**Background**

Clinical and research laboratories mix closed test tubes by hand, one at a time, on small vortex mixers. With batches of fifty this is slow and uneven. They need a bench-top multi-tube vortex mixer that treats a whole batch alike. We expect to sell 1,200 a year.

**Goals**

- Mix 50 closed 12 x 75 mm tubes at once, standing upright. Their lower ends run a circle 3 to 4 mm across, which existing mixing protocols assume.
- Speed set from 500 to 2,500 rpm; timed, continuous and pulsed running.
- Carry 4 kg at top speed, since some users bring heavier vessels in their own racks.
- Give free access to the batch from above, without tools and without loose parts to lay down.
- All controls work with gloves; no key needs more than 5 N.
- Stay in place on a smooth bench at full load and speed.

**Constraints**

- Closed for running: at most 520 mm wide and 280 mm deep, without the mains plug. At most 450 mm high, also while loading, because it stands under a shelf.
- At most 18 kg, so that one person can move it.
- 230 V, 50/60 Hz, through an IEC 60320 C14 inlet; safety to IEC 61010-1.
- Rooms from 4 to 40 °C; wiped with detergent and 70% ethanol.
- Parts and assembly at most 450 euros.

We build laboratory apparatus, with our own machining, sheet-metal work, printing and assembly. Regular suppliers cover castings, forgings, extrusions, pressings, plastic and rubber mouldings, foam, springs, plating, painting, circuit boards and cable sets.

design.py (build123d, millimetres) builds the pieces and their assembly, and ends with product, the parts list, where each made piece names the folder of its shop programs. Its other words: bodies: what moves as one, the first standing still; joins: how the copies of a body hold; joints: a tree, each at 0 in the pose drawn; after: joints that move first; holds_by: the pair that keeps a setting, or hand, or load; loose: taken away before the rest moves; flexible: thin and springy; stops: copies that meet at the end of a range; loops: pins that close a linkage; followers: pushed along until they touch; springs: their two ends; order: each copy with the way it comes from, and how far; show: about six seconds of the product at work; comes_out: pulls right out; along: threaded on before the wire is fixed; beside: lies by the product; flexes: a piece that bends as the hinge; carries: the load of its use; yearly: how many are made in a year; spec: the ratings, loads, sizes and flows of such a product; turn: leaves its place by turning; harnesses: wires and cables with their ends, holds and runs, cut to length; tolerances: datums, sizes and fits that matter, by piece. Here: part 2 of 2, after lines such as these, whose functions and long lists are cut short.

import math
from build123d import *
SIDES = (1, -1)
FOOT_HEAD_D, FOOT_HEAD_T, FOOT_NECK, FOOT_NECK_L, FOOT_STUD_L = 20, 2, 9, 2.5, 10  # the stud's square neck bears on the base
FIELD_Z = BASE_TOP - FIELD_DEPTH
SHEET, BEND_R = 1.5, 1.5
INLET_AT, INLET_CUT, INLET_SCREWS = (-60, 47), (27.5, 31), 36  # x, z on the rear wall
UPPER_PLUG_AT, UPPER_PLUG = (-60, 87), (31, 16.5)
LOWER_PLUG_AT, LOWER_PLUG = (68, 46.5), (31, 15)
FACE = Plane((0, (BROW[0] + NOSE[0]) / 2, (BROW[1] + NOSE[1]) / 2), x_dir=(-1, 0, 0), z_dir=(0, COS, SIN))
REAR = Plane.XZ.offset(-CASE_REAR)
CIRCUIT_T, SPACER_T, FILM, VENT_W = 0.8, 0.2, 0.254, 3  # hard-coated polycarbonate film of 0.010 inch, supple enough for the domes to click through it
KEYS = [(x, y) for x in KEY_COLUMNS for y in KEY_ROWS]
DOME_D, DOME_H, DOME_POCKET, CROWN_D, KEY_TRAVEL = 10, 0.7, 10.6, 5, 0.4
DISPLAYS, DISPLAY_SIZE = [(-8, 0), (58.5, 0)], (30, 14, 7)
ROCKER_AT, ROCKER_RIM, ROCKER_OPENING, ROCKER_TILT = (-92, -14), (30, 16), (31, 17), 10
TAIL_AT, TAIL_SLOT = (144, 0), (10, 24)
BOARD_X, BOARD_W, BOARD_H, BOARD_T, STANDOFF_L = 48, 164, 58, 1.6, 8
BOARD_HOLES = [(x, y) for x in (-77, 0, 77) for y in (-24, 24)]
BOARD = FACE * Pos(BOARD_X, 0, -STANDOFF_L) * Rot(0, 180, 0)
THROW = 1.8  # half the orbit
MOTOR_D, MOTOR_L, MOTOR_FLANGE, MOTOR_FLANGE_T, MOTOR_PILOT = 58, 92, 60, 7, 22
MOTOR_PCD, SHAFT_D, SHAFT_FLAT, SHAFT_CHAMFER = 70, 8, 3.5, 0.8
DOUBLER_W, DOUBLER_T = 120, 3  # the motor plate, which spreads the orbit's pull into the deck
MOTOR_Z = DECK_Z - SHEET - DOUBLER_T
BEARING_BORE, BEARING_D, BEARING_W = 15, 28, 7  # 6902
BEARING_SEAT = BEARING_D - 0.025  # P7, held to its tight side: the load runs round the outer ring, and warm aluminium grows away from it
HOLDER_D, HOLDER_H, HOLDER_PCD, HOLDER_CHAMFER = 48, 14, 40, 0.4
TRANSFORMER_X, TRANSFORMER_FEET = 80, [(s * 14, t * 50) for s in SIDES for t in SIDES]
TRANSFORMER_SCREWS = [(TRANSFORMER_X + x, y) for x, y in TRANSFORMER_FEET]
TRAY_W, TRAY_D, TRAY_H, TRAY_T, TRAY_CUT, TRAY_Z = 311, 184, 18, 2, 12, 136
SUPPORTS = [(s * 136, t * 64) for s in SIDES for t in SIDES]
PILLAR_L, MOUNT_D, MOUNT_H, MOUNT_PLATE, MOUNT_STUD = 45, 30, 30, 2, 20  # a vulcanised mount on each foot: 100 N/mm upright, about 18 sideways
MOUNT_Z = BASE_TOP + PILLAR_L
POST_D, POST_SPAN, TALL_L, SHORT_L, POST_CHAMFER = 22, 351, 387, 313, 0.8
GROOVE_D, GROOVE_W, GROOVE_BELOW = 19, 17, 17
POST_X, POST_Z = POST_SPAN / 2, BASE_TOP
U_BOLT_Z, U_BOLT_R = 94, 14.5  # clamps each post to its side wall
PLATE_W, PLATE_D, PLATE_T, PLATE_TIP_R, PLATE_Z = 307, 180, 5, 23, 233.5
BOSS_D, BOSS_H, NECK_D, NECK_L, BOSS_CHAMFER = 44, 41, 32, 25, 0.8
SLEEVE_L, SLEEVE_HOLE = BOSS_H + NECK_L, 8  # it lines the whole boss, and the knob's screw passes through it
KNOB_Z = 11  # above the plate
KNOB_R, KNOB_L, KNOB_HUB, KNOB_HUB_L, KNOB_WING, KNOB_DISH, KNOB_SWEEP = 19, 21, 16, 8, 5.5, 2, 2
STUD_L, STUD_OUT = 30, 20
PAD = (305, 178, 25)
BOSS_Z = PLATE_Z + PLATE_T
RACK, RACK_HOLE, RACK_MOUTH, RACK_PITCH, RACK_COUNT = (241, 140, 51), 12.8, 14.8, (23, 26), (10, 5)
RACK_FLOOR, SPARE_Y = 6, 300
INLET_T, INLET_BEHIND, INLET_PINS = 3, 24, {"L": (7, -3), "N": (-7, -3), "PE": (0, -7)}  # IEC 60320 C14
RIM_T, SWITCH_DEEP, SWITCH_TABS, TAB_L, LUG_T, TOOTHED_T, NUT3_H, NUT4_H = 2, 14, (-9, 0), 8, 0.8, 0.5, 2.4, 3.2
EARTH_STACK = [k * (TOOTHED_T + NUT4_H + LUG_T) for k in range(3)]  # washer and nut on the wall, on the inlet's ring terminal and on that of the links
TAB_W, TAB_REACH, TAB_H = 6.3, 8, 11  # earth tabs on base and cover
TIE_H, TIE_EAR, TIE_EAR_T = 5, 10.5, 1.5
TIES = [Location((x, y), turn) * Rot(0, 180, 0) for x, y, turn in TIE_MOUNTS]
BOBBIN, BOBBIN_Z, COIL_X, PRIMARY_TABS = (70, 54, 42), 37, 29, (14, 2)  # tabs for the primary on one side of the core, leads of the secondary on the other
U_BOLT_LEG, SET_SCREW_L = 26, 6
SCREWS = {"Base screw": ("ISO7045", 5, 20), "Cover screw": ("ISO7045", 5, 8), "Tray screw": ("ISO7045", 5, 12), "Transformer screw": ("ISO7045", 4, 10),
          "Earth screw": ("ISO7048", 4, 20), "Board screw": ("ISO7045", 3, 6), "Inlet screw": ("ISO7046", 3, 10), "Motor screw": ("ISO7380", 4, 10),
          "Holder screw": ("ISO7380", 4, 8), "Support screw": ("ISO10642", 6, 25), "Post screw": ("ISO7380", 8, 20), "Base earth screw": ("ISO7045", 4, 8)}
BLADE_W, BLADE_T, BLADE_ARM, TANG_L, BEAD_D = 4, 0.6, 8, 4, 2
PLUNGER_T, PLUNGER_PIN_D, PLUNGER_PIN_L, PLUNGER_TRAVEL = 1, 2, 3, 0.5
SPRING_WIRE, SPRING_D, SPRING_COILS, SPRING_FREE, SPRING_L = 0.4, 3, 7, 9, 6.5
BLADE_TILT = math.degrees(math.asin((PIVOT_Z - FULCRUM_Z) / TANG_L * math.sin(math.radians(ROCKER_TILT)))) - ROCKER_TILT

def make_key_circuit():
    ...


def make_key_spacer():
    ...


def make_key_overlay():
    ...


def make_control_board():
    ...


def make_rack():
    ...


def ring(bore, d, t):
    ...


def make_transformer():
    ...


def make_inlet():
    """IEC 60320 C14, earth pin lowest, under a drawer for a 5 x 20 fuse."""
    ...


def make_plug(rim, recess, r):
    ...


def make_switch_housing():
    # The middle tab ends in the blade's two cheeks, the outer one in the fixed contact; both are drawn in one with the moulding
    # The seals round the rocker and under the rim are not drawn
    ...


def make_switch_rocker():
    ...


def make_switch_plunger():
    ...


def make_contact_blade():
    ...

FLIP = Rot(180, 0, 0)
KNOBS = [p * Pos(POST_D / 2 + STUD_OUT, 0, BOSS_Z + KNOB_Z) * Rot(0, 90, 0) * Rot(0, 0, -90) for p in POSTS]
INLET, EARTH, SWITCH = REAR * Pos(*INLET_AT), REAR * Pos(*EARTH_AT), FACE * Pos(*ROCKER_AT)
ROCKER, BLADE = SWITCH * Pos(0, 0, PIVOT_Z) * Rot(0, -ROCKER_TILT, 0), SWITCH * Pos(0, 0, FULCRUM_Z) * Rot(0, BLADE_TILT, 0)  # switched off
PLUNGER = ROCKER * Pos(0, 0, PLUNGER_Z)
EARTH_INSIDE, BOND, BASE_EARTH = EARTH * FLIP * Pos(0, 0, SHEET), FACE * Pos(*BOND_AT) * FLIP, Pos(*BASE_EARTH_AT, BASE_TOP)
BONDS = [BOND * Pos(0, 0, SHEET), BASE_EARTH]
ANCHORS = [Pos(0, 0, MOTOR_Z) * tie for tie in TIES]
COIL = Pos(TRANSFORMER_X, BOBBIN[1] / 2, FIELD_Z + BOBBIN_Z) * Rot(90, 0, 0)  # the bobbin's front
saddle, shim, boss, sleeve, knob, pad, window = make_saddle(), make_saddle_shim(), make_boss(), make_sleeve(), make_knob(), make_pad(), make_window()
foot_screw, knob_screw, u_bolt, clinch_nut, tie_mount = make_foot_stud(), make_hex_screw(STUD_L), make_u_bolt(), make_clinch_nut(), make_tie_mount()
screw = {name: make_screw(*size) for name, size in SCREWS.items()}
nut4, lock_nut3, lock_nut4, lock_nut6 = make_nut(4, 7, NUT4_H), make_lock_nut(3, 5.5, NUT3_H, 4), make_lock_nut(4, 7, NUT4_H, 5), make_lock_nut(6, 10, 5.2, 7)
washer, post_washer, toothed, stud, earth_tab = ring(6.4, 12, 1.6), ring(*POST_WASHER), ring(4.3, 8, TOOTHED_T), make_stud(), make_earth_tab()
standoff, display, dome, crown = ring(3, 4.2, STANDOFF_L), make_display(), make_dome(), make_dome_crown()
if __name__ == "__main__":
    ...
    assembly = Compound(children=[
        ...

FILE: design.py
        Pos(0, SPARE_Y, PAD[2]) * make_rack(),  # Rack-1
        Pos(TRANSFORMER_X, 0, FIELD_Z) * make_transformer(),  # Transformer-1
        *[Pos(x, y, FIELD_Z + 1.5) * screw["Transformer screw"] for x, y in TRANSFORMER_SCREWS],  # Transformer screw
        *[p * Pos(0, TIE_EAR, -DOUBLER_T) * stud for p in ANCHORS],  # Tie stud
        *[p * tie_mount for p in ANCHORS],  # Tie mount
        *[p * Pos(0, TIE_EAR, TIE_EAR_T) * lock_nut4 for p in ANCHORS],  # Tie nut
        INLET * make_inlet(),  # Inlet-1
        *[INLET * Pos(s * INLET_SCREWS / 2, 0, INLET_T) * screw["Inlet screw"] for s in SIDES],  # Inlet screw
        *[INLET * Pos(s * INLET_SCREWS / 2, 0, -SHEET) * FLIP * lock_nut3 for s in SIDES],  # Inlet nut
        EARTH * screw["Earth screw"],  # Earth screw-1
        *[EARTH_INSIDE * Pos(0, 0, z) * toothed for z in EARTH_STACK],  # Earth washer
        *[EARTH_INSIDE * Pos(0, 0, z + TOOTHED_T) * nut4 for z in EARTH_STACK],  # Earth nut
        BASE_EARTH * Pos(0, 0, TOOTHED_T + LUG_T) * screw["Base earth screw"],  # Base earth screw-1
        REAR * Pos(*UPPER_PLUG_AT) * make_plug(UPPER_PLUG, (22, 10), 2),  # Upper plug-1
        REAR * Pos(*LOWER_PLUG_AT) * make_plug(LOWER_PLUG, (28, 12), 0.5),  # Lower plug-1
        BOND * stud,  # Bond stud-1
        *[p * toothed for p in BONDS],  # Bond washer
        *[p * Pos(0, 0, TOOTHED_T) * earth_tab for p in BONDS],  # Earth tab
        BOND * Pos(0, 0, SHEET + TOOTHED_T + LUG_T) * nut4,  # Bond nut-1
        SWITCH * make_switch_housing(),  # Switch housing-1
        ROCKER * make_switch_rocker(),  # Switch rocker-1
        PLUNGER * make_switch_plunger(),  # Switch plunger-1
        PLUNGER * ring(SPRING_D - 2 * SPRING_WIRE, SPRING_D, SPRING_L),  # Switch spring-1
        BLADE * make_contact_blade(),  # Contact blade-1
        *[BOARD * Pos(x, y, -STANDOFF_L) * standoff for x, y in BOARD_HOLES],  # Standoff
        BOARD * make_control_board(),  # Control board-1
        *[BOARD * Pos(x, y, BOARD_T) * screw["Board screw"] for x, y in BOARD_HOLES],  # Board screw
        *[FACE * Pos(x, y, -STANDOFF_L) * display for x, y in DISPLAYS],  # LED display
        *[FACE * Pos(x, y) * window for x, y in DISPLAYS],  # Window
        FACE * make_key_circuit(),  # Key circuit-1
        FACE * Pos(0, 0, CIRCUIT_T) * make_key_spacer(),  # Key spacer-1
        *[FACE * Pos(x, y, CIRCUIT_T) * dome for x, y in KEYS],  # Key dome
        *[FACE * Pos(x, y, CIRCUIT_T + KEY_TRAVEL) * crown for x, y in KEYS],  # Dome crown
        FACE * Pos(0, 0, CIRCUIT_T + SPACER_T) * make_key_overlay(),  # Key overlay-1
    ])


def copies(name, last, first=1):
    return [f"{name}-{k}" for k in range(first, last + 1)]


def made(name, material, finish, **words):
    return {name: {"folder": name.lower().replace(" ", "_"), "material": material, "finish": finish, **words}}


def put(*names, way=(0, 0, 1), travel=30):
    return {"put": list(names), "from": list(way), "travel": travel}


def thread(d, pitch, start, end, male=False):
    return {"male": male, "d": d, "pitch": pitch, "from": list(start), "to": list(end)}


def at(place, *point):
    return [round(v, 2) for v in (place * Pos(*point)).position]


def lock(side, s, deepest):
    """A knob's screw; at 0 it bears on the post."""
    return {"name": f"{side} lock", "type": "screw", "on": "plate", "moves": f"{side} knob", "at": [s * (POST_X + 17), 0, BOSS_Z + KNOB_Z], "axis": [s, 0, 0],
            "pitch": 1, "range": [deepest, 360 * (BOSS_D - POST_D) / 2], "comes_out": True}


def tab(copy, place, x, y, z, wide=4.8, **words):
    """A receptacle on a tab that points along the place's -z."""
    return {"on": copy, "by": f"spade {wide}", "at": at(place, x, y, z - 1), "out": list(-Plane(place).z_dir), **words}


def earth_link(k, **words):
    return tab(f"Earth tab-{k}", BONDS[k - 1] * FLIP, -TAB_REACH, 0, TAB_L - TAB_H - TOOTHED_T, TAB_W, **words)


def tied(k, bundle, **words):
    """A cable tie round a bundle of that diameter."""
    return {f"t{k}": {"tie": f"Tie mount-{k}", "at": at(ANCHORS[k - 1], 0, 0, TIE_H + bundle / 2), "along": list(Plane(ANCHORS[k - 1]).x_dir), **words}}


def leads(copy, point, out, pitch):
    return {"on": copy, "by": "lead", "at": list(point), "out": list(out), "row": [0, 0, 1], "pitch": pitch}


def lug(k, out, **words):
    """The ring terminal that lies on that nut of the earth screw."""
    return {"on": "Earth screw-1", "by": "ring M4", "at": at(EARTH_INSIDE, 0, 0, EARTH_STACK[k] - LUG_T), "out": list(out), "row": [0, 1, 0], **words}


def plug(ref):
    return {"board": "Control board-1", "ref": ref}


GREY, BLACK = "#c4c3c0 paint", "#18181a paint"
BELOW, BEHIND, OUT, IN = (0, 0, -1), (0, -1, 0), tuple(FACE.z_dir), tuple(-FACE.z_dir)
LIFT_LOW = TRAY_Z + TRAY_T - (PLATE_Z - PAD[2])  # the pad lands in the tray
LIFT_GROOVE = POST_Z + TALL_L - GROOVE_BELOW - GROOVE_W + 3 - BOSS_Z - KNOB_Z  # the screw lies on the groove's shoulder
LOCK_GROOVE = -360 * (POST_D - GROOVE_D) / 2  # the screw bears on the groove's floor
LOCK_PARKED = LOCK_GROOVE + 60  # just clear of it, so that the plate swings
RPM, LOAD_KG, TRAY_KG = 2500, 4.5, 0.7
ORBIT_PULL = round((TRAY_KG + LOAD_KG / 2) * THROW / 1000 * (RPM * math.pi / 30) ** 2)  # the top plate holds the tubes' tops still, so half of the load orbits
KEY_NAMES = ("speed up", "speed down", "time up", "time down", "run", "stop", "pulse on", "pulse off")
RUN = KEY_NAMES.index("run")
PLATE_EDGE = [PLATE_W / 2 + 12, -PLATE_D / 2 + 40, BOSS_Z]  # beside the tall post, clear of the pad
LOCKED = {"Tray screw": copies("Support top", 4), "Support screw": copies("Support foot", 4), "Post screw": ["Tall post-1", "Short post-1"],
          "Set screw": ["Eccentric-1"], "Holder screw": 4 * ["Bearing holder-1"], "Motor screw": 4 * ["Motor-1"], "Transformer screw": 4 * ["Base-1"],
          "Base screw": copies("Clinch nut", 6), "Cover screw": copies("Clinch nut", 9, 7), "Board screw": copies("Standoff", 6),
          "Foot stud": 4 * ["Base-1"], "Mount lower plate": copies("Support foot", 4), "Mount upper plate": copies("Support top", 4)}
EARTH_WIRE = "0.75 mm2 green-yellow"
SWITCH_NAME = ("rocker switch 30 x 16, splash-proof front IP54, cut-out 27.2 x 12.2, 1-pole, 250 V 10 A, 4 N, "
               f"with compression spring, wire {SPRING_WIRE}, outer {SPRING_D}, free length {SPRING_FREE}, {SPRING_COILS} active coils, 2.1 N/mm")
MOTOR_NAME = "brushed DC motor 24 V 60 W input (2.5 A), 3500 rpm, 60 flange, shaft in two ball races, with Hall tachometer"
BEARING_NAME, MOUNT_NAME = "ball bearing 6902-2RS C4, 15 x 28 x 7", "rubber buffer mount 30 x 30 M8, two studs 20 mm"

product = {
    "name": "Multi-tube vortex mixer",
    "yearly": 1200,
    "pieces": {
        **made("Base", "cast iron", BLACK), **made("Foot", "rubber NBR", "black rubber"),
        **made("Housing", "steel DC01", GREY), **made("Front cover", "steel DC01", GREY), **made("Motor plate", "steel DC01", GREY),
        **made("Support foot", "aluminium 6061-T6", "aluminium"), **made("Support top", "aluminium 6061-T6", "aluminium"),
        **made("Saddle shim", "stainless steel 304", "stainless steel"), **made("Eccentric", "free-cutting steel 11SMnPb30", "blackened steel"),
        **made("Bearing holder", "aluminium 6061-T6", "aluminium"), **made("Tray", "aluminium 5052-H32", BLACK),
        **made("Tall post", "stainless steel 303", "stainless steel"), **made("Short post", "stainless steel 303", "stainless steel"),
        **made("Saddle", "aluminium 5052-H32", "aluminium"), **made("Top plate", "aluminium 6061-T6", BLACK),
        **made("Boss", "aluminium 6061-T6", BLACK), **made("Sleeve", "acetal (POM)", "black plastic"),
        **made("Knob", "bakelite", "black plastic"), **made("Pad", "foam", "#24211f foam"), **made("Rack", "foam", "#77777a foam"),
        **made("Deck collar", "aluminium 6061-T6", "aluminium"), **made("Splash hood", "rubber NBR", "black rubber"), **made("Post seal", "rubber NBR", "black rubber"),
        **made("Control board", "FR4", "green"), **made("Key circuit", "FR4", "green"), **made("Key spacer", "PET", "white plastic"),
        **made("Key overlay", "PC", "#1c4f9c plastic", flexible=True), **made("Window", "PET", "clear dark red"),
        "Motor": {"bought": MOTOR_NAME, "material": "steel", "finish": "zinc steel", "grams": 950,
                  "threads": [thread(4, 0.7, at(p, 0, 0, 0), at(p, 0, 0, -MOTOR_FLANGE_T)) for p in PolarLocations(MOTOR_PCD / 2, 4, 45)]},
        "Motor shaft": {"bought": MOTOR_NAME, "material": "steel", "finish": "steel", "grams": 20},
        **{f"Bearing {name} ring": {"bought": BEARING_NAME, "material": "bearing steel", "finish": "steel", "grams": grams} for name, grams in (("inner", 5), ("outer", 11))},
        "Mount rubber": {"bought": MOUNT_NAME, "material": "rubber, 55 shore a", "finish": "black rubber", "grams": 20.6, "flexible": True},
        **{f"Mount {name} plate": {"bought": MOUNT_NAME, "material": "zinc steel", "finish": "zinc steel", "grams": 18.4,
                                   "threads": [thread(8, 1.25, (0, 0, 0), (0, 0, -MOUNT_STUD), True)]} for name in ("lower", "upper")},
        "Transformer": {"bought": "safety transformer EI84, 230 V to 18 V, 100 VA, with thermal fuse, 4.8 mm primary tabs and secondary leads", "material": "steel", "finish": "dark grey paint", "grams": 2000},
        "Inlet": {"bought": "IEC appliance inlet C14, 10 A, with fuse 5 x 20 F5A, screws at 36, 4.8 mm tabs", "material": "pa6", "finish": "black plastic", "grams": 18},
        "Switch housing": {"bought": SWITCH_NAME, "material": "pa66", "finish": "black plastic", "grams": 4},
        "Switch rocker": {"bought": SWITCH_NAME, "material": "pa66", "finish": "black plastic", "grams": 1},
        "Switch plunger": {"bought": SWITCH_NAME, "material": "pa66", "finish": "white plastic", "grams": 0.02},
        "Switch spring": {"bought": SWITCH_NAME, "material": "spring steel", "finish": "zinc steel", "grams": 0.07},
        "Contact blade": {"bought": SWITCH_NAME, "material": "brass", "finish": "silver", "grams": 0.5},
        "Upper plug": {"bought": "snap-in blanking plug 31 x 16.5", "material": "pa66", "finish": "black plastic", "grams": 2},
        "Lower plug": {"bought": "snap-in blanking plug 31 x 15", "material": "pa66", "finish": "black plastic", "grams": 2},
        "LED display": {"bought": "LED display, four digits 9.2 mm, red, common cathode", "material": "epoxy", "finish": "#7a0c1c plastic", "grams": 4},
        **{name: {"bought": "snap dome switch 10 mm, 3 N", "material": "stainless steel", "finish": "stainless steel", "grams": 0.03} for name in ("Key dome", "Dome crown")},
        "Tie mount": {"bought": "screw-on cable tie mount 20 x 9.5, M4", "material": "pa66", "finish": "white plastic", "grams": 0.5},
        "Earth tab": {"bought": "push-on tab 6.3 x 0.8, M4 eye, bent 90 deg", "material": "brass", "finish": "tinned brass", "grams": 0.9},
        "Foot stud": {"bought": "elevator bolt M6, head 20, square neck", "material": "steel", "finish": "zinc steel", "grams": 8.5,
                      "threads": [thread(6, 1, (0, 0, 0), (0, 0, FOOT_STUD_L), True)]},
        "U-bolt": {"bought": "U-bolt M6 for 22 mm bar, legs at 29", "material": "steel", "finish": "zinc steel", "grams": 21,
                   "threads": [thread(6, 1, (U_BOLT_LEG, s * U_BOLT_R, 0), (8, s * U_BOLT_R, 0), True) for s in SIDES]},
        **{name: {"bought": f"{kind} M{d}x{length}"} for name, (kind, d, length) in SCREWS.items()},
        "Inlet screw": {"bought": "ISO7046 M3x10", "material": "steel", "finish": "zinc steel", "grams": 0.6, "threads": [thread(3, 0.5, (0, 0, -1.65), (0, 0, -10), True)]},
        "Earth screw": {"bought": "ISO7048 M4x20", "material": "steel", "finish": "zinc steel", "grams": 2.3, "threads": [thread(4, 0.7, (0, 0, 0), (0, 0, -20), True)]},
        "Motor screw": {"bought": "ISO7380 M4x10", "finish": "blackened steel"}, "Holder screw": {"bought": "ISO7380 M4x8", "finish": "blackened steel"},
        "Knob stud": {"bought": f"ISO4017 M6x{STUD_L}"}, "Set screw": {"bought": f"ISO4026 M4x{SET_SCREW_L}"},
        "Post washer": {"bought": "ISO7089 M8"},
        "Clinch nut": {"bought": "CLINCH M5"}, "Standoff": {"bought": f"STANDOFF M3x{STANDOFF_L}"}, "Bond stud": {"bought": "STUD M4x12"},
        "Washer": {"bought": "ISO7089 M6"}, "U-bolt nut": {"bought": "ISO7040 M6"}, "Bond nut": {"bought": "ISO4032 M4"},
        "Inlet nut": {"bought": "ISO10511 M3"}, "Earth nut": {"bought": "ISO4032 M4"}, "Tie stud": {"bought": "STUD M4x12"}, "Tie nut": {"bought": "ISO10511 M4"},
        **{name: {"bought": "toothed lock washer DIN 6798 A M4", "material": "steel", "finish": "zinc steel", "grams": 0.1} for name in ("Earth washer", "Bond washer")},
    },
    "bodies": {
        "frame": ["Base-1"],
        "shaft": ["Motor shaft-1", "Eccentric-1", "Set screw-1", "Bearing inner ring-1"],
        "tray": ["Tray-1", "Bearing holder-1", "Bearing outer ring-1", *copies("Holder screw", 4), *copies("Tray screw", 4), *copies("Support top", 4),
                 *copies("Mount upper plate", 4), *copies("Splash hood", 4)],
        "plate": ["Top plate-1", "Pad-1", *copies("Boss", 2), *copies("Sleeve", 2)],
        "tall knob": ["Knob-1", "Knob stud-1"], "short knob": ["Knob-2", "Knob stud-2"],
        **{f"mount {k}": [f"Mount rubber-{k}"] for k in range(1, 5)},
        "rocker": ["Switch rocker-1", "Switch spring-1"], "plunger": ["Switch plunger-1"], "blade": ["Contact blade-1"], "rack": ["Rack-1"],
        **{name: [crown] for name, crown in zip(KEY_NAMES, copies("Dome crown", len(KEYS)))},
    },
    "joins": [
        *[[f"Foot-{k}", f"Foot stud-{k}", "overmould"] for k in range(1, 5)],
        ["Motor plate-1", "Housing-1", "weld"],  # twelve spot welds round its edge
        *[[c, "Housing-1", "press"] for c in copies("Clinch nut", 3)], *[[c, "Motor plate-1", "press"] for c in copies("Tie stud", len(TIES))],
        *[[c, "Front cover-1", "press"] for c in copies("Clinch nut", 9, 4) + copies("Standoff", 6) + ["Bond stud-1"]],
        ["Bearing outer ring-1", "Bearing holder-1", "press"],
        *[[c, "Top plate-1", "weld"] for c in copies("Boss", 2)],  # a TIG fillet round each neck; the bead is not drawn
        *[[f"Sleeve-{k}", f"Boss-{k}", join] for k in (1, 2) for join in ("press", "snap")], *[[f"Knob-{k}", f"Knob stud-{k}", "overmould"] for k in (1, 2)],
        ["Pad-1", "Top plate-1", "glue"],
        *[[c, "Housing-1", "glue"] for c in copies("Deck collar", 4) + copies("Post seal", 2)],  # silicone sealant, which peels off for service
        *[[f"Splash hood-{k}", f"Support top-{k}", "glue"] for k in range(1, 5)],
        *[[f"{name}-{k}", into, "glue"] for name, threads in LOCKED.items() for k, into in enumerate(threads, 1)],  # threadlocker, which a tool undoes
        ["Upper plug-1", "Housing-1", "snap"], ["Lower plug-1", "Housing-1", "snap"], ["Switch housing-1", "Front cover-1", "snap"],
        *[[c, "Control board-1", "solder"] for c in copies("LED display", 2)],
        *[[c, "Front cover-1", "glue"] for c in copies("Window", 2) + ["Key circuit-1"]],
        ["Key spacer-1", "Key circuit-1", "glue"], *[["Key overlay-1", c, "glue"] for c in ["Key spacer-1"] + copies("Window", 2)],
    ],
    "joints": [
        {"name": "motor", "type": "hinge", "on": "frame", "moves": "shaft", "at": [0, 0, MOTOR_Z], "axis": [0, 0, 1]},
        {"name": "orbit", "type": "hinge", "on": "shaft", "moves": "tray", "at": [0, THROW, TRAY_Z - BEARING_W / 2], "axis": [0, 0, 1]},
        # A mount's rubber is bonded to both plates and does not turn: its shear runs round with the motor, and its stiffness keeps the tray
        *[{"name": f"shear {k}", "type": "hinge", "on": "frame", "moves": f"mount {k}", "at": [x, y, MOUNT_Z + MOUNT_PLATE], "axis": [0, 0, 1],
           "flexes": f"Mount rubber-{k}"} for k, (x, y) in enumerate(SUPPORTS, 1)],
        # Both knobs hold the plate, and it swings with the tall knob's screw in the groove, not backed out
        {"name": "lift", "type": "turn-slide", "on": "frame", "moves": "plate", "at": [POST_X, 0, BOSS_Z + BOSS_H - SLEEVE_L / 2], "axis": [0, 0, 1],
         "range": {"slide": [LIFT_LOW, LIFT_GROOVE], "turn": [-180, 180]}, "comes_out": True, "holds_by": ["Knob stud-1", "Tall post-1"],
         "after": {"tall lock": 360, "short lock": 360, "lift.slide": LIFT_GROOVE}},
        # Away from the groove the tall knob's screw stops on its post at 0, like the short one
        {**lock("tall", 1, LOCK_GROOVE), "after": {"lift.slide": LIFT_GROOVE}}, lock("short", -1, 0),
        {"name": "power", "type": "hinge", "on": "frame", "moves": "rocker", "at": at(ROCKER, 0, 0, 0), "axis": list(FACE.y_dir), "range": [0, 2 * ROCKER_TILT],
         "holds_by": ["Switch plunger-1", "Contact blade-1"]},
        {"name": "contact", "type": "hinge", "on": "frame", "moves": "blade", "at": at(BLADE, 0, 0, 0), "axis": list(-FACE.y_dir), "range": [0, 2 * BLADE_TILT]},
        {"name": "click", "type": "slide", "on": "rocker", "moves": "plunger", "at": at(PLUNGER, 0, 0, 0), "axis": list(Plane(ROCKER).z_dir), "range": [0, PLUNGER_TRAVEL]},
        {"name": "rack", "type": "slide", "on": "frame", "moves": "rack", "at": [0, SPARE_Y, PAD[2]], "axis": [0, 0, 1], "range": [0, RACK[2]], "loose": True},
        *[{"name": f"{name} key", "type": "slide", "on": "frame", "moves": name, "at": at(FACE, x, y, CIRCUIT_T + KEY_TRAVEL), "axis": list(IN), "range": [0, KEY_TRAVEL]}
          for name, (x, y) in zip(KEY_NAMES, KEYS)],
    ],
    "loops": [*[{"between": [f"mount {k}", "tray"], "at": [x, y + THROW, MOUNT_Z + MOUNT_H - MOUNT_PLATE], "axis": [0, 0, 1]} for k, (x, y) in enumerate(SUPPORTS, 1)],
              {"between": ["rocker", "blade"], "type": "slot", "at": at(BLADE, 0, 0, TANG_L), "axis": list(FACE.y_dir), "along": list(Plane(ROCKER).z_dir)}],
    "followers": [{"joint": "click", "between": ["Switch plunger-1", "Contact blade-1"], "toward": -1}],
    "springs": [{"copy": "Switch spring-1", "from": ["rocker", at(PLUNGER, 0, 0, SPRING_L)], "to": ["plunger", at(PLUNGER, 0, 0, 0)]}],
    "stops": [{"joint": "lift.slide", "at": LIFT_LOW, "between": ["Pad-1", "Tray-1"]},
              {"joint": "tall lock", "at": LOCK_GROOVE, "between": ["Knob stud-1", "Tall post-1"]},
              {"joint": "short lock", "at": 0, "between": ["Knob stud-2", "Short post-1"]},
              *[{"joint": "power", "at": end, "between": ["Contact blade-1", "Switch housing-1"]} for end in (0, 2 * ROCKER_TILT)]],
    "beside": ["Pad-2"],  # in use it lies in the tray, under the rack
    "carries": [{"on": ["Tray-1"], "newtons": 45}],
    "tolerances": {"Bearing holder": {"features": [{"at": [BEARING_SEAT / 2, 0, HOLDER_H - BEARING_W / 2], "size": [-0.01, 0.005], "ra": 0.8}]}},
    # Clinch parts go in before the powder coat. The U-bolt nuts are only started at their step, and are tightened once the posts
    # are set
    "order": [
        put("Base-1"),
        *[step for k in range(1, 5) for step in (
            {"group": f"support {k}", "steps": [put(f"Support foot-{k}"), put(*[f"Mount {name}-{k}" for name in ("lower plate", "rubber", "upper plate")]),
                                                put(f"Support top-{k}")]}, put(f"@support {k}"))],
        put(*copies("Support screw", 4), way=BELOW),
        put("Transformer-1"), put(*copies("Transformer screw", 4)), put("Bond washer-2"), put("Earth tab-2"), put("Base earth screw-1"),
        {"group": "housing", "steps": [  # built and wired upside down on the bench
            put("Housing-1"), {"group": "motor plate", "steps": [put("Motor plate-1"), put(*copies("Tie stud", len(TIES)))]}, put("@motor plate", way=BELOW, travel=100),
            put(*copies("Clinch nut", 3), travel=10), put(*copies("Tie mount", len(TIES)), way=BELOW), put(*copies("Tie nut", len(TIES)), way=BELOW),
            put("Inlet-1", "Upper plug-1", "Lower plug-1", way=BEHIND, travel=40), put(*copies("Inlet screw", 2), way=BEHIND), put(*copies("Inlet nut", 2), way=(0, 1, 0)),
            put("Earth screw-1", way=BEHIND), *[put(f"Earth {name}-{k}", way=(0, 1, 0)) for k in (1, 2, 3) for name in ("washer", "nut")],
            put("Motor-1", "Motor shaft-1", way=BELOW, travel=120), put(*copies("Motor screw", 4)),
            put(*copies("Saddle shim", 2), way=BELOW, travel=100), put(*copies("Saddle", 2), way=BELOW, travel=100),
            *[step for k, s in zip((1, 2), SIDES) for step in (
                {"put": [f"U-bolt-{k}"], "path": [[-s * 45, 0, 0], [0, 0, -100]]},
                put(*copies("Washer", 2 * k, 2 * k - 1), way=(s, 0, 0)), put(*copies("U-bolt nut", 2 * k, 2 * k - 1), way=(s, 0, 0)))]]},
        put("@housing", travel=150), put(*copies("Base screw", 3), way=BELOW),
        put("Tall post-1", "Short post-1", travel=120), put(*copies("Post washer", 2), way=BELOW), put(*copies("Post screw", 2), way=BELOW),
        put(*copies("Post seal", 2), travel=310),

        {"group": "cover", "steps": [
            put("Front cover-1"), put(*copies("Clinch nut", 6, 4), travel=6), put(*copies("Clinch nut", 9, 7), way=BELOW, travel=6),
            put(*copies("Standoff", 6), "Bond stud-1", way=OUT), put("Key circuit-1", *copies("Window", 2), way=OUT), put("Key spacer-1", way=OUT),
            *[put(f"Key dome-{k}", f"Dome crown-{k}", way=OUT) for k in range(1, len(KEYS) + 1)],
            put("Key overlay-1", way=OUT), put("Switch housing-1", "Switch rocker-1", "Switch plunger-1", "Switch spring-1", "Contact blade-1", way=OUT),
            {"group": "board", "steps": [put("Control board-1"), put(*copies("LED display", 2), way=OUT)]},
            {"put": ["@board"], "path": [[10 * v for v in IN], [0, -80, 0]]}, put(*copies("Board screw", 6), "Bond washer-1", way=IN, travel=12),
            put("Earth tab-1", way=IN, travel=12), put("Bond nut-1", way=IN, travel=12)]},
        put("@cover", way=(0, 1, 0), travel=60), put(*copies("Cover screw", 3), travel=15), put(*copies("Base screw", 6, 4), way=BELOW),
        put(*copies("Deck collar", 4)), put(*copies("Splash hood", 4)),
        put("Eccentric-1"), put("Set screw-1", way=(0, 1, 0)),
        {"group": "tray", "steps": [put("Bearing holder-1"), put("Bearing outer ring-1", "Bearing inner ring-1"), put("Tray-1"), put(*copies("Holder screw", 4))]},
        put("@tray"), put(*copies("Tray screw", 4)),  # a strap wrench holds each support top, so that its rubber is not twisted
        *[step for k in range(1, 5) for step in (
            {"group": f"foot {k}", "steps": [put(f"Foot stud-{k}"), put(f"Foot-{k}", way=BELOW)]}, put(f"@foot {k}", way=BELOW))],
        {"group": "plate", "steps": [
            put("Top plate-1"), put(*copies("Boss", 2), travel=40), put(*copies("Sleeve", 2)), put("Pad-1", way=BELOW),
            *[step for k, s in zip((1, 2), SIDES) for step in (
                {"group": f"knob {k}", "steps": [put(f"Knob stud-{k}"), put(f"Knob-{k}", way=(s, 0, 0))]}, put(f"@knob {k}", way=(s, 0, 0)))]]},
        put("@plate", travel=220), put("Pad-2"), put("Rack-1"),
    ],
    "harnesses": [
        {"name": "Mains", "after": "Earth nut-1",
         "ends": {**{pin: tab("Inlet-1", INLET, x, y, -INLET_BEHIND) for pin, (x, y) in INLET_PINS.items()},
                  **{name: tab("Switch housing-1", SWITCH, x, 0, -SWITCH_DEEP) for name, x in zip(("in", "out"), SWITCH_TABS)},
                  **{name: tab("Transformer-1", COIL, COIL_X, y, 0, after="@housing") for name, y in zip(("start", "finish"), PRIMARY_TABS)},
                  "earth": lug(1, (0, 0, 1)), "links": lug(2, (-1, 0, 0), after="Earth nut-2"), "cover": earth_link(1), "base": earth_link(2, after="@housing")},
         "holds": {**tied(1, 6.2), **tied(2, 6.2), **tied(3, 6.2), "rear": {"at": [-58, -42, 90], "along": [1, 0, 0.7]}, "front": {"at": [52, 66, 92], "along": [1, 0.7, -0.4]}},
         "runs": [["L", 85, [-66, -32, 66], "rear"], ["N", 80, [-76, -36, 64], "rear"], ["PE", 115, [-70, -36, 32], [-90, -50, 56], [-90, -74, 76], "earth"],
                  ["links", 105, [-114, -70, 60], [-92, -50, 76], "rear"],
                  {"via": ["rear", 25, "t1", 92, [24, -44, 96], "t2", 71, "t3", 26, "front"], "cover": "sleeve"},
                  ["front", 80, [96, 70, 76], "start"], ["front", 88, [92, 72, 64], "finish"], ["front", 90, [84, 78, 66], "base"],
                  ["front", 130, [104, 78, 88], [112, 72, 52], [96, 78, 36], "in"], ["front", 120, [80, 62, 66], [78, 62, 38], "out"],
                  ["front", 110, [70, 62, 66], [58, 62, 44], "cover"]],
         "wires": [["L", "L.1", "in.1", "0.75 mm2 brown", 0.5], ["L switched", "out.1", "start.1", "0.75 mm2 brown", 0.5], ["N", "N.1", "finish.1", "0.75 mm2 blue", 0.5],
                   ["PE", "PE.1", "earth.1", EARTH_WIRE], ["PE", "links.1", "cover.1", EARTH_WIRE], ["PE", "links.1", "base.1", EARTH_WIRE]]},
        {"name": "Secondary", "after": "@housing",
         "ends": {"coil": leads("Transformer-1", at(COIL, -COIL_X, 0, 0), (0, 1, 0), 3), "board": plug("J1")}, "holds": tied(4, 5),
         "runs": [{"via": ["coil", 75, [44, 50, 76], "t4", 120, [-10, 50, 76], [4, 52, 54], "board"], "cover": "twisted"}],
         "wires": [["AC1", "coil.1", "board.1", "AWG18 yellow", 4.5], ["AC2", "coil.2", "board.3", "AWG18 yellow", 4.5]]},
        {"name": "Motor", "after": "Motor screw-4",
         "ends": {"brushes": leads("Motor-1", (-MOTOR_D / 2, 0, MOTOR_Z - 45), (-1, 0, 0), 2.5), "board": plug("J2")}, "holds": tied(5, 3.7),
         "runs": [{"via": ["brushes", 70, [-48, -4, 78], "t5", 140, [-66, 42, 84], [-72, 44, 54], "board"], "cover": "twisted"}],
         "wires": [["VM", "brushes.1", "board.1", "AWG20 red", 2.5], ["MOT", "brushes.2", "board.2", "AWG20 black", 2.5]]},
        {"name": "Tachometer", "after": "Motor screw-4",
         "ends": {"sensor": leads("Motor-1", (0, MOTOR_D / 2, MOTOR_Z - 68), (0, 1, 0), 1.6), "board": plug("J3")}, "holds": tied(6, 3.1),
         "runs": [{"via": ["sensor", 80, [-4, 38, 70], "t6", 148, [-42, 50, 76], [-46, 60, 42], [-58, 88, 34], "board"], "cover": "twisted"}],
         "wires": [[net, f"sensor.{k}", f"board.{k}", f"AWG24 {colour}", 0.01] for k, (net, colour) in enumerate((("+5V", "red"), ("TACH", "white"), ("GND", "black")), 1)]},
        {"name": "Key tail", "after": "@board", "ends": {"keys": {"board": "Key circuit-1", "ref": "J1"}, "board": plug("J4")},
         "runs": [{"via": ["keys", 55, at(FACE, TAIL_AT[0] - 10, 0, -31), "board"], "cover": "bonded"}],
         "wires": [[net, f"keys.{k}", f"board.{k}", "AWG28 grey", 0.001] for k, net in enumerate([*(f"KEY{k}" for k in range(1, 9)), "GND"], 1)]},
    ],
    "show": [{"move": {"power": 20}, "seconds": 0.4}, {"light": True, "seconds": 0.3},
             {"move": {"run key": KEY_TRAVEL}, "seconds": 0.1}, {"move": {"run key": 0}, "seconds": 0.1}, {"move": {"motor": 2880}, "seconds": 2.5, "steady": True},
             {"move": {"tall lock": 360, "short lock": 360}, "seconds": 0.6}, {"move": {"lift.slide": LIFT_GROOVE}, "seconds": 1.2},
             {"move": {"tall lock": LOCK_PARKED}, "seconds": 0.6}, {"move": {"lift.turn": 90}, "seconds": 1}],
    "spec": {
        "size": [None, None, 406], "grams": 16300, "volts": 230, "rpm": RPM, "range_c": [4, 40],
        "watts": 100,
        "mates": [["Rack-1", "12x75 hole"]], "wetted": [], "meets": ["water", "ethanol"],
        "loads": [{"joint": "tall lock", "newton_metres": 2}, {"joint": "short lock", "newton_metres": 2},
                  {"on": "Tray-1", "newtons": ORBIT_PULL, "way": [0, 1, 0], "at": [0, THROW, TRAY_Z]}],
        "acts": [
            {"act": "switch on", "joint": "power", "from": 0, "to": 2 * ROCKER_TILT, "grip": "Switch rocker-1", "at": at(SWITCH, 7, 0, 5), "hold": "Base-1",
             "by": ["Switch spring-1", ["Switch plunger-1", "Contact blade-1"]],
             "curve": [[0, 4.1], [5, 2.1], [10, 0.3], [15, -1.2], [19.5, -2.5], [20, 3]], "source": "worked"},
            {"act": "loosen knob", "joint": "short lock", "from": 0, "to": 360, "grip": "Knob-2", "at": at(KNOBS[1], 0, 0, KNOB_L - 8), "hold": "Top plate-1",
             "by": [["Knob stud-2", "Short post-1"]], "curve": [[0, 750], [20, 15], [360, 10]], "source": "worked"},
            {"act": "raise plate", "joint": "lift.slide", "from": 0, "to": LIFT_GROOVE, "grip": "Top plate-1", "at": PLATE_EDGE, "hold": "Base-1",
             "by": [["Sleeve-1", "Tall post-1"], ["Sleeve-2", "Short post-1"]], "curve": [[0, 17], [3, 15], [LIFT_GROOVE, 15]], "source": "worked"},
            {"act": "run screw into groove", "joint": "tall lock", "from": 360, "to": LOCK_PARKED, "grip": "Knob-1", "at": at(KNOBS[0], 0, 0, KNOB_L - 8),
             "hold": "Top plate-1", "by": ["friction of the free thread"], "curve": [[360, 10], [LOCK_PARKED, 10]], "source": "worked"},
            {"act": "swing plate aside", "joint": "lift.turn", "from": 0, "to": 90, "grip": "Top plate-1", "at": PLATE_EDGE, "hold": "Base-1",
             "by": [["Knob stud-1", "Tall post-1"], "friction in the sleeve under the overhanging weight"], "curve": [[0, 5], [3, 4], [90, 4]], "source": "worked"},
            {"act": "tube from hole", "mate": "12x75", "hold": "Rack-1", "by": ["the filled tube's weight"], "curve": [[0, 0.1], [RACK[2] - RACK_FLOOR, 0.1]], "source": "worked"},
            {"act": "lift", "joint": "rack", "from": 0, "to": RACK[2], "grip": "Rack-1", "at": [RACK_PITCH[0] / 2, SPARE_Y - RACK[1] / 2 + 6, PAD[2] + RACK[2]], "hold": "Pad-2",
             "by": [], "curve": [[0, 2], [RACK[2], 2]], "source": "worked"},
            {"act": "lower plate", "joint": "lift.slide", "from": LIFT_GROOVE, "to": 0, "grip": "Top plate-1", "at": PLATE_EDGE, "hold": "Base-1",
             "by": [["Sleeve-1", "Tall post-1"], ["Sleeve-2", "Short post-1"]], "curve": [[LIFT_GROOVE, -12], [0, -12]], "source": "worked"},
            {"act": "tighten knob", "joint": "short lock", "from": 360, "to": 0, "grip": "Knob-2", "at": at(KNOBS[1], 0, 0, KNOB_L - 8), "hold": "Top plate-1",
             "by": [["Knob stud-2", "Short post-1"]], "curve": [[360, 10], [20, 15], [0, 1500]], "source": "worked"},
            {"act": "key press", "joint": "run key", "from": 0, "to": KEY_TRAVEL, "grip": f"Dome crown-{RUN + 1}", "at": at(FACE, *KEYS[RUN], CIRCUIT_T + DOME_H),
             "hold": "Base-1", "by": ["bought snap dome"], "curve": [[0, 0], [0.2, 4.1], [0.35, 3.7], [KEY_TRAVEL, 4.5]], "source": "worked"},
        ],
    },
}
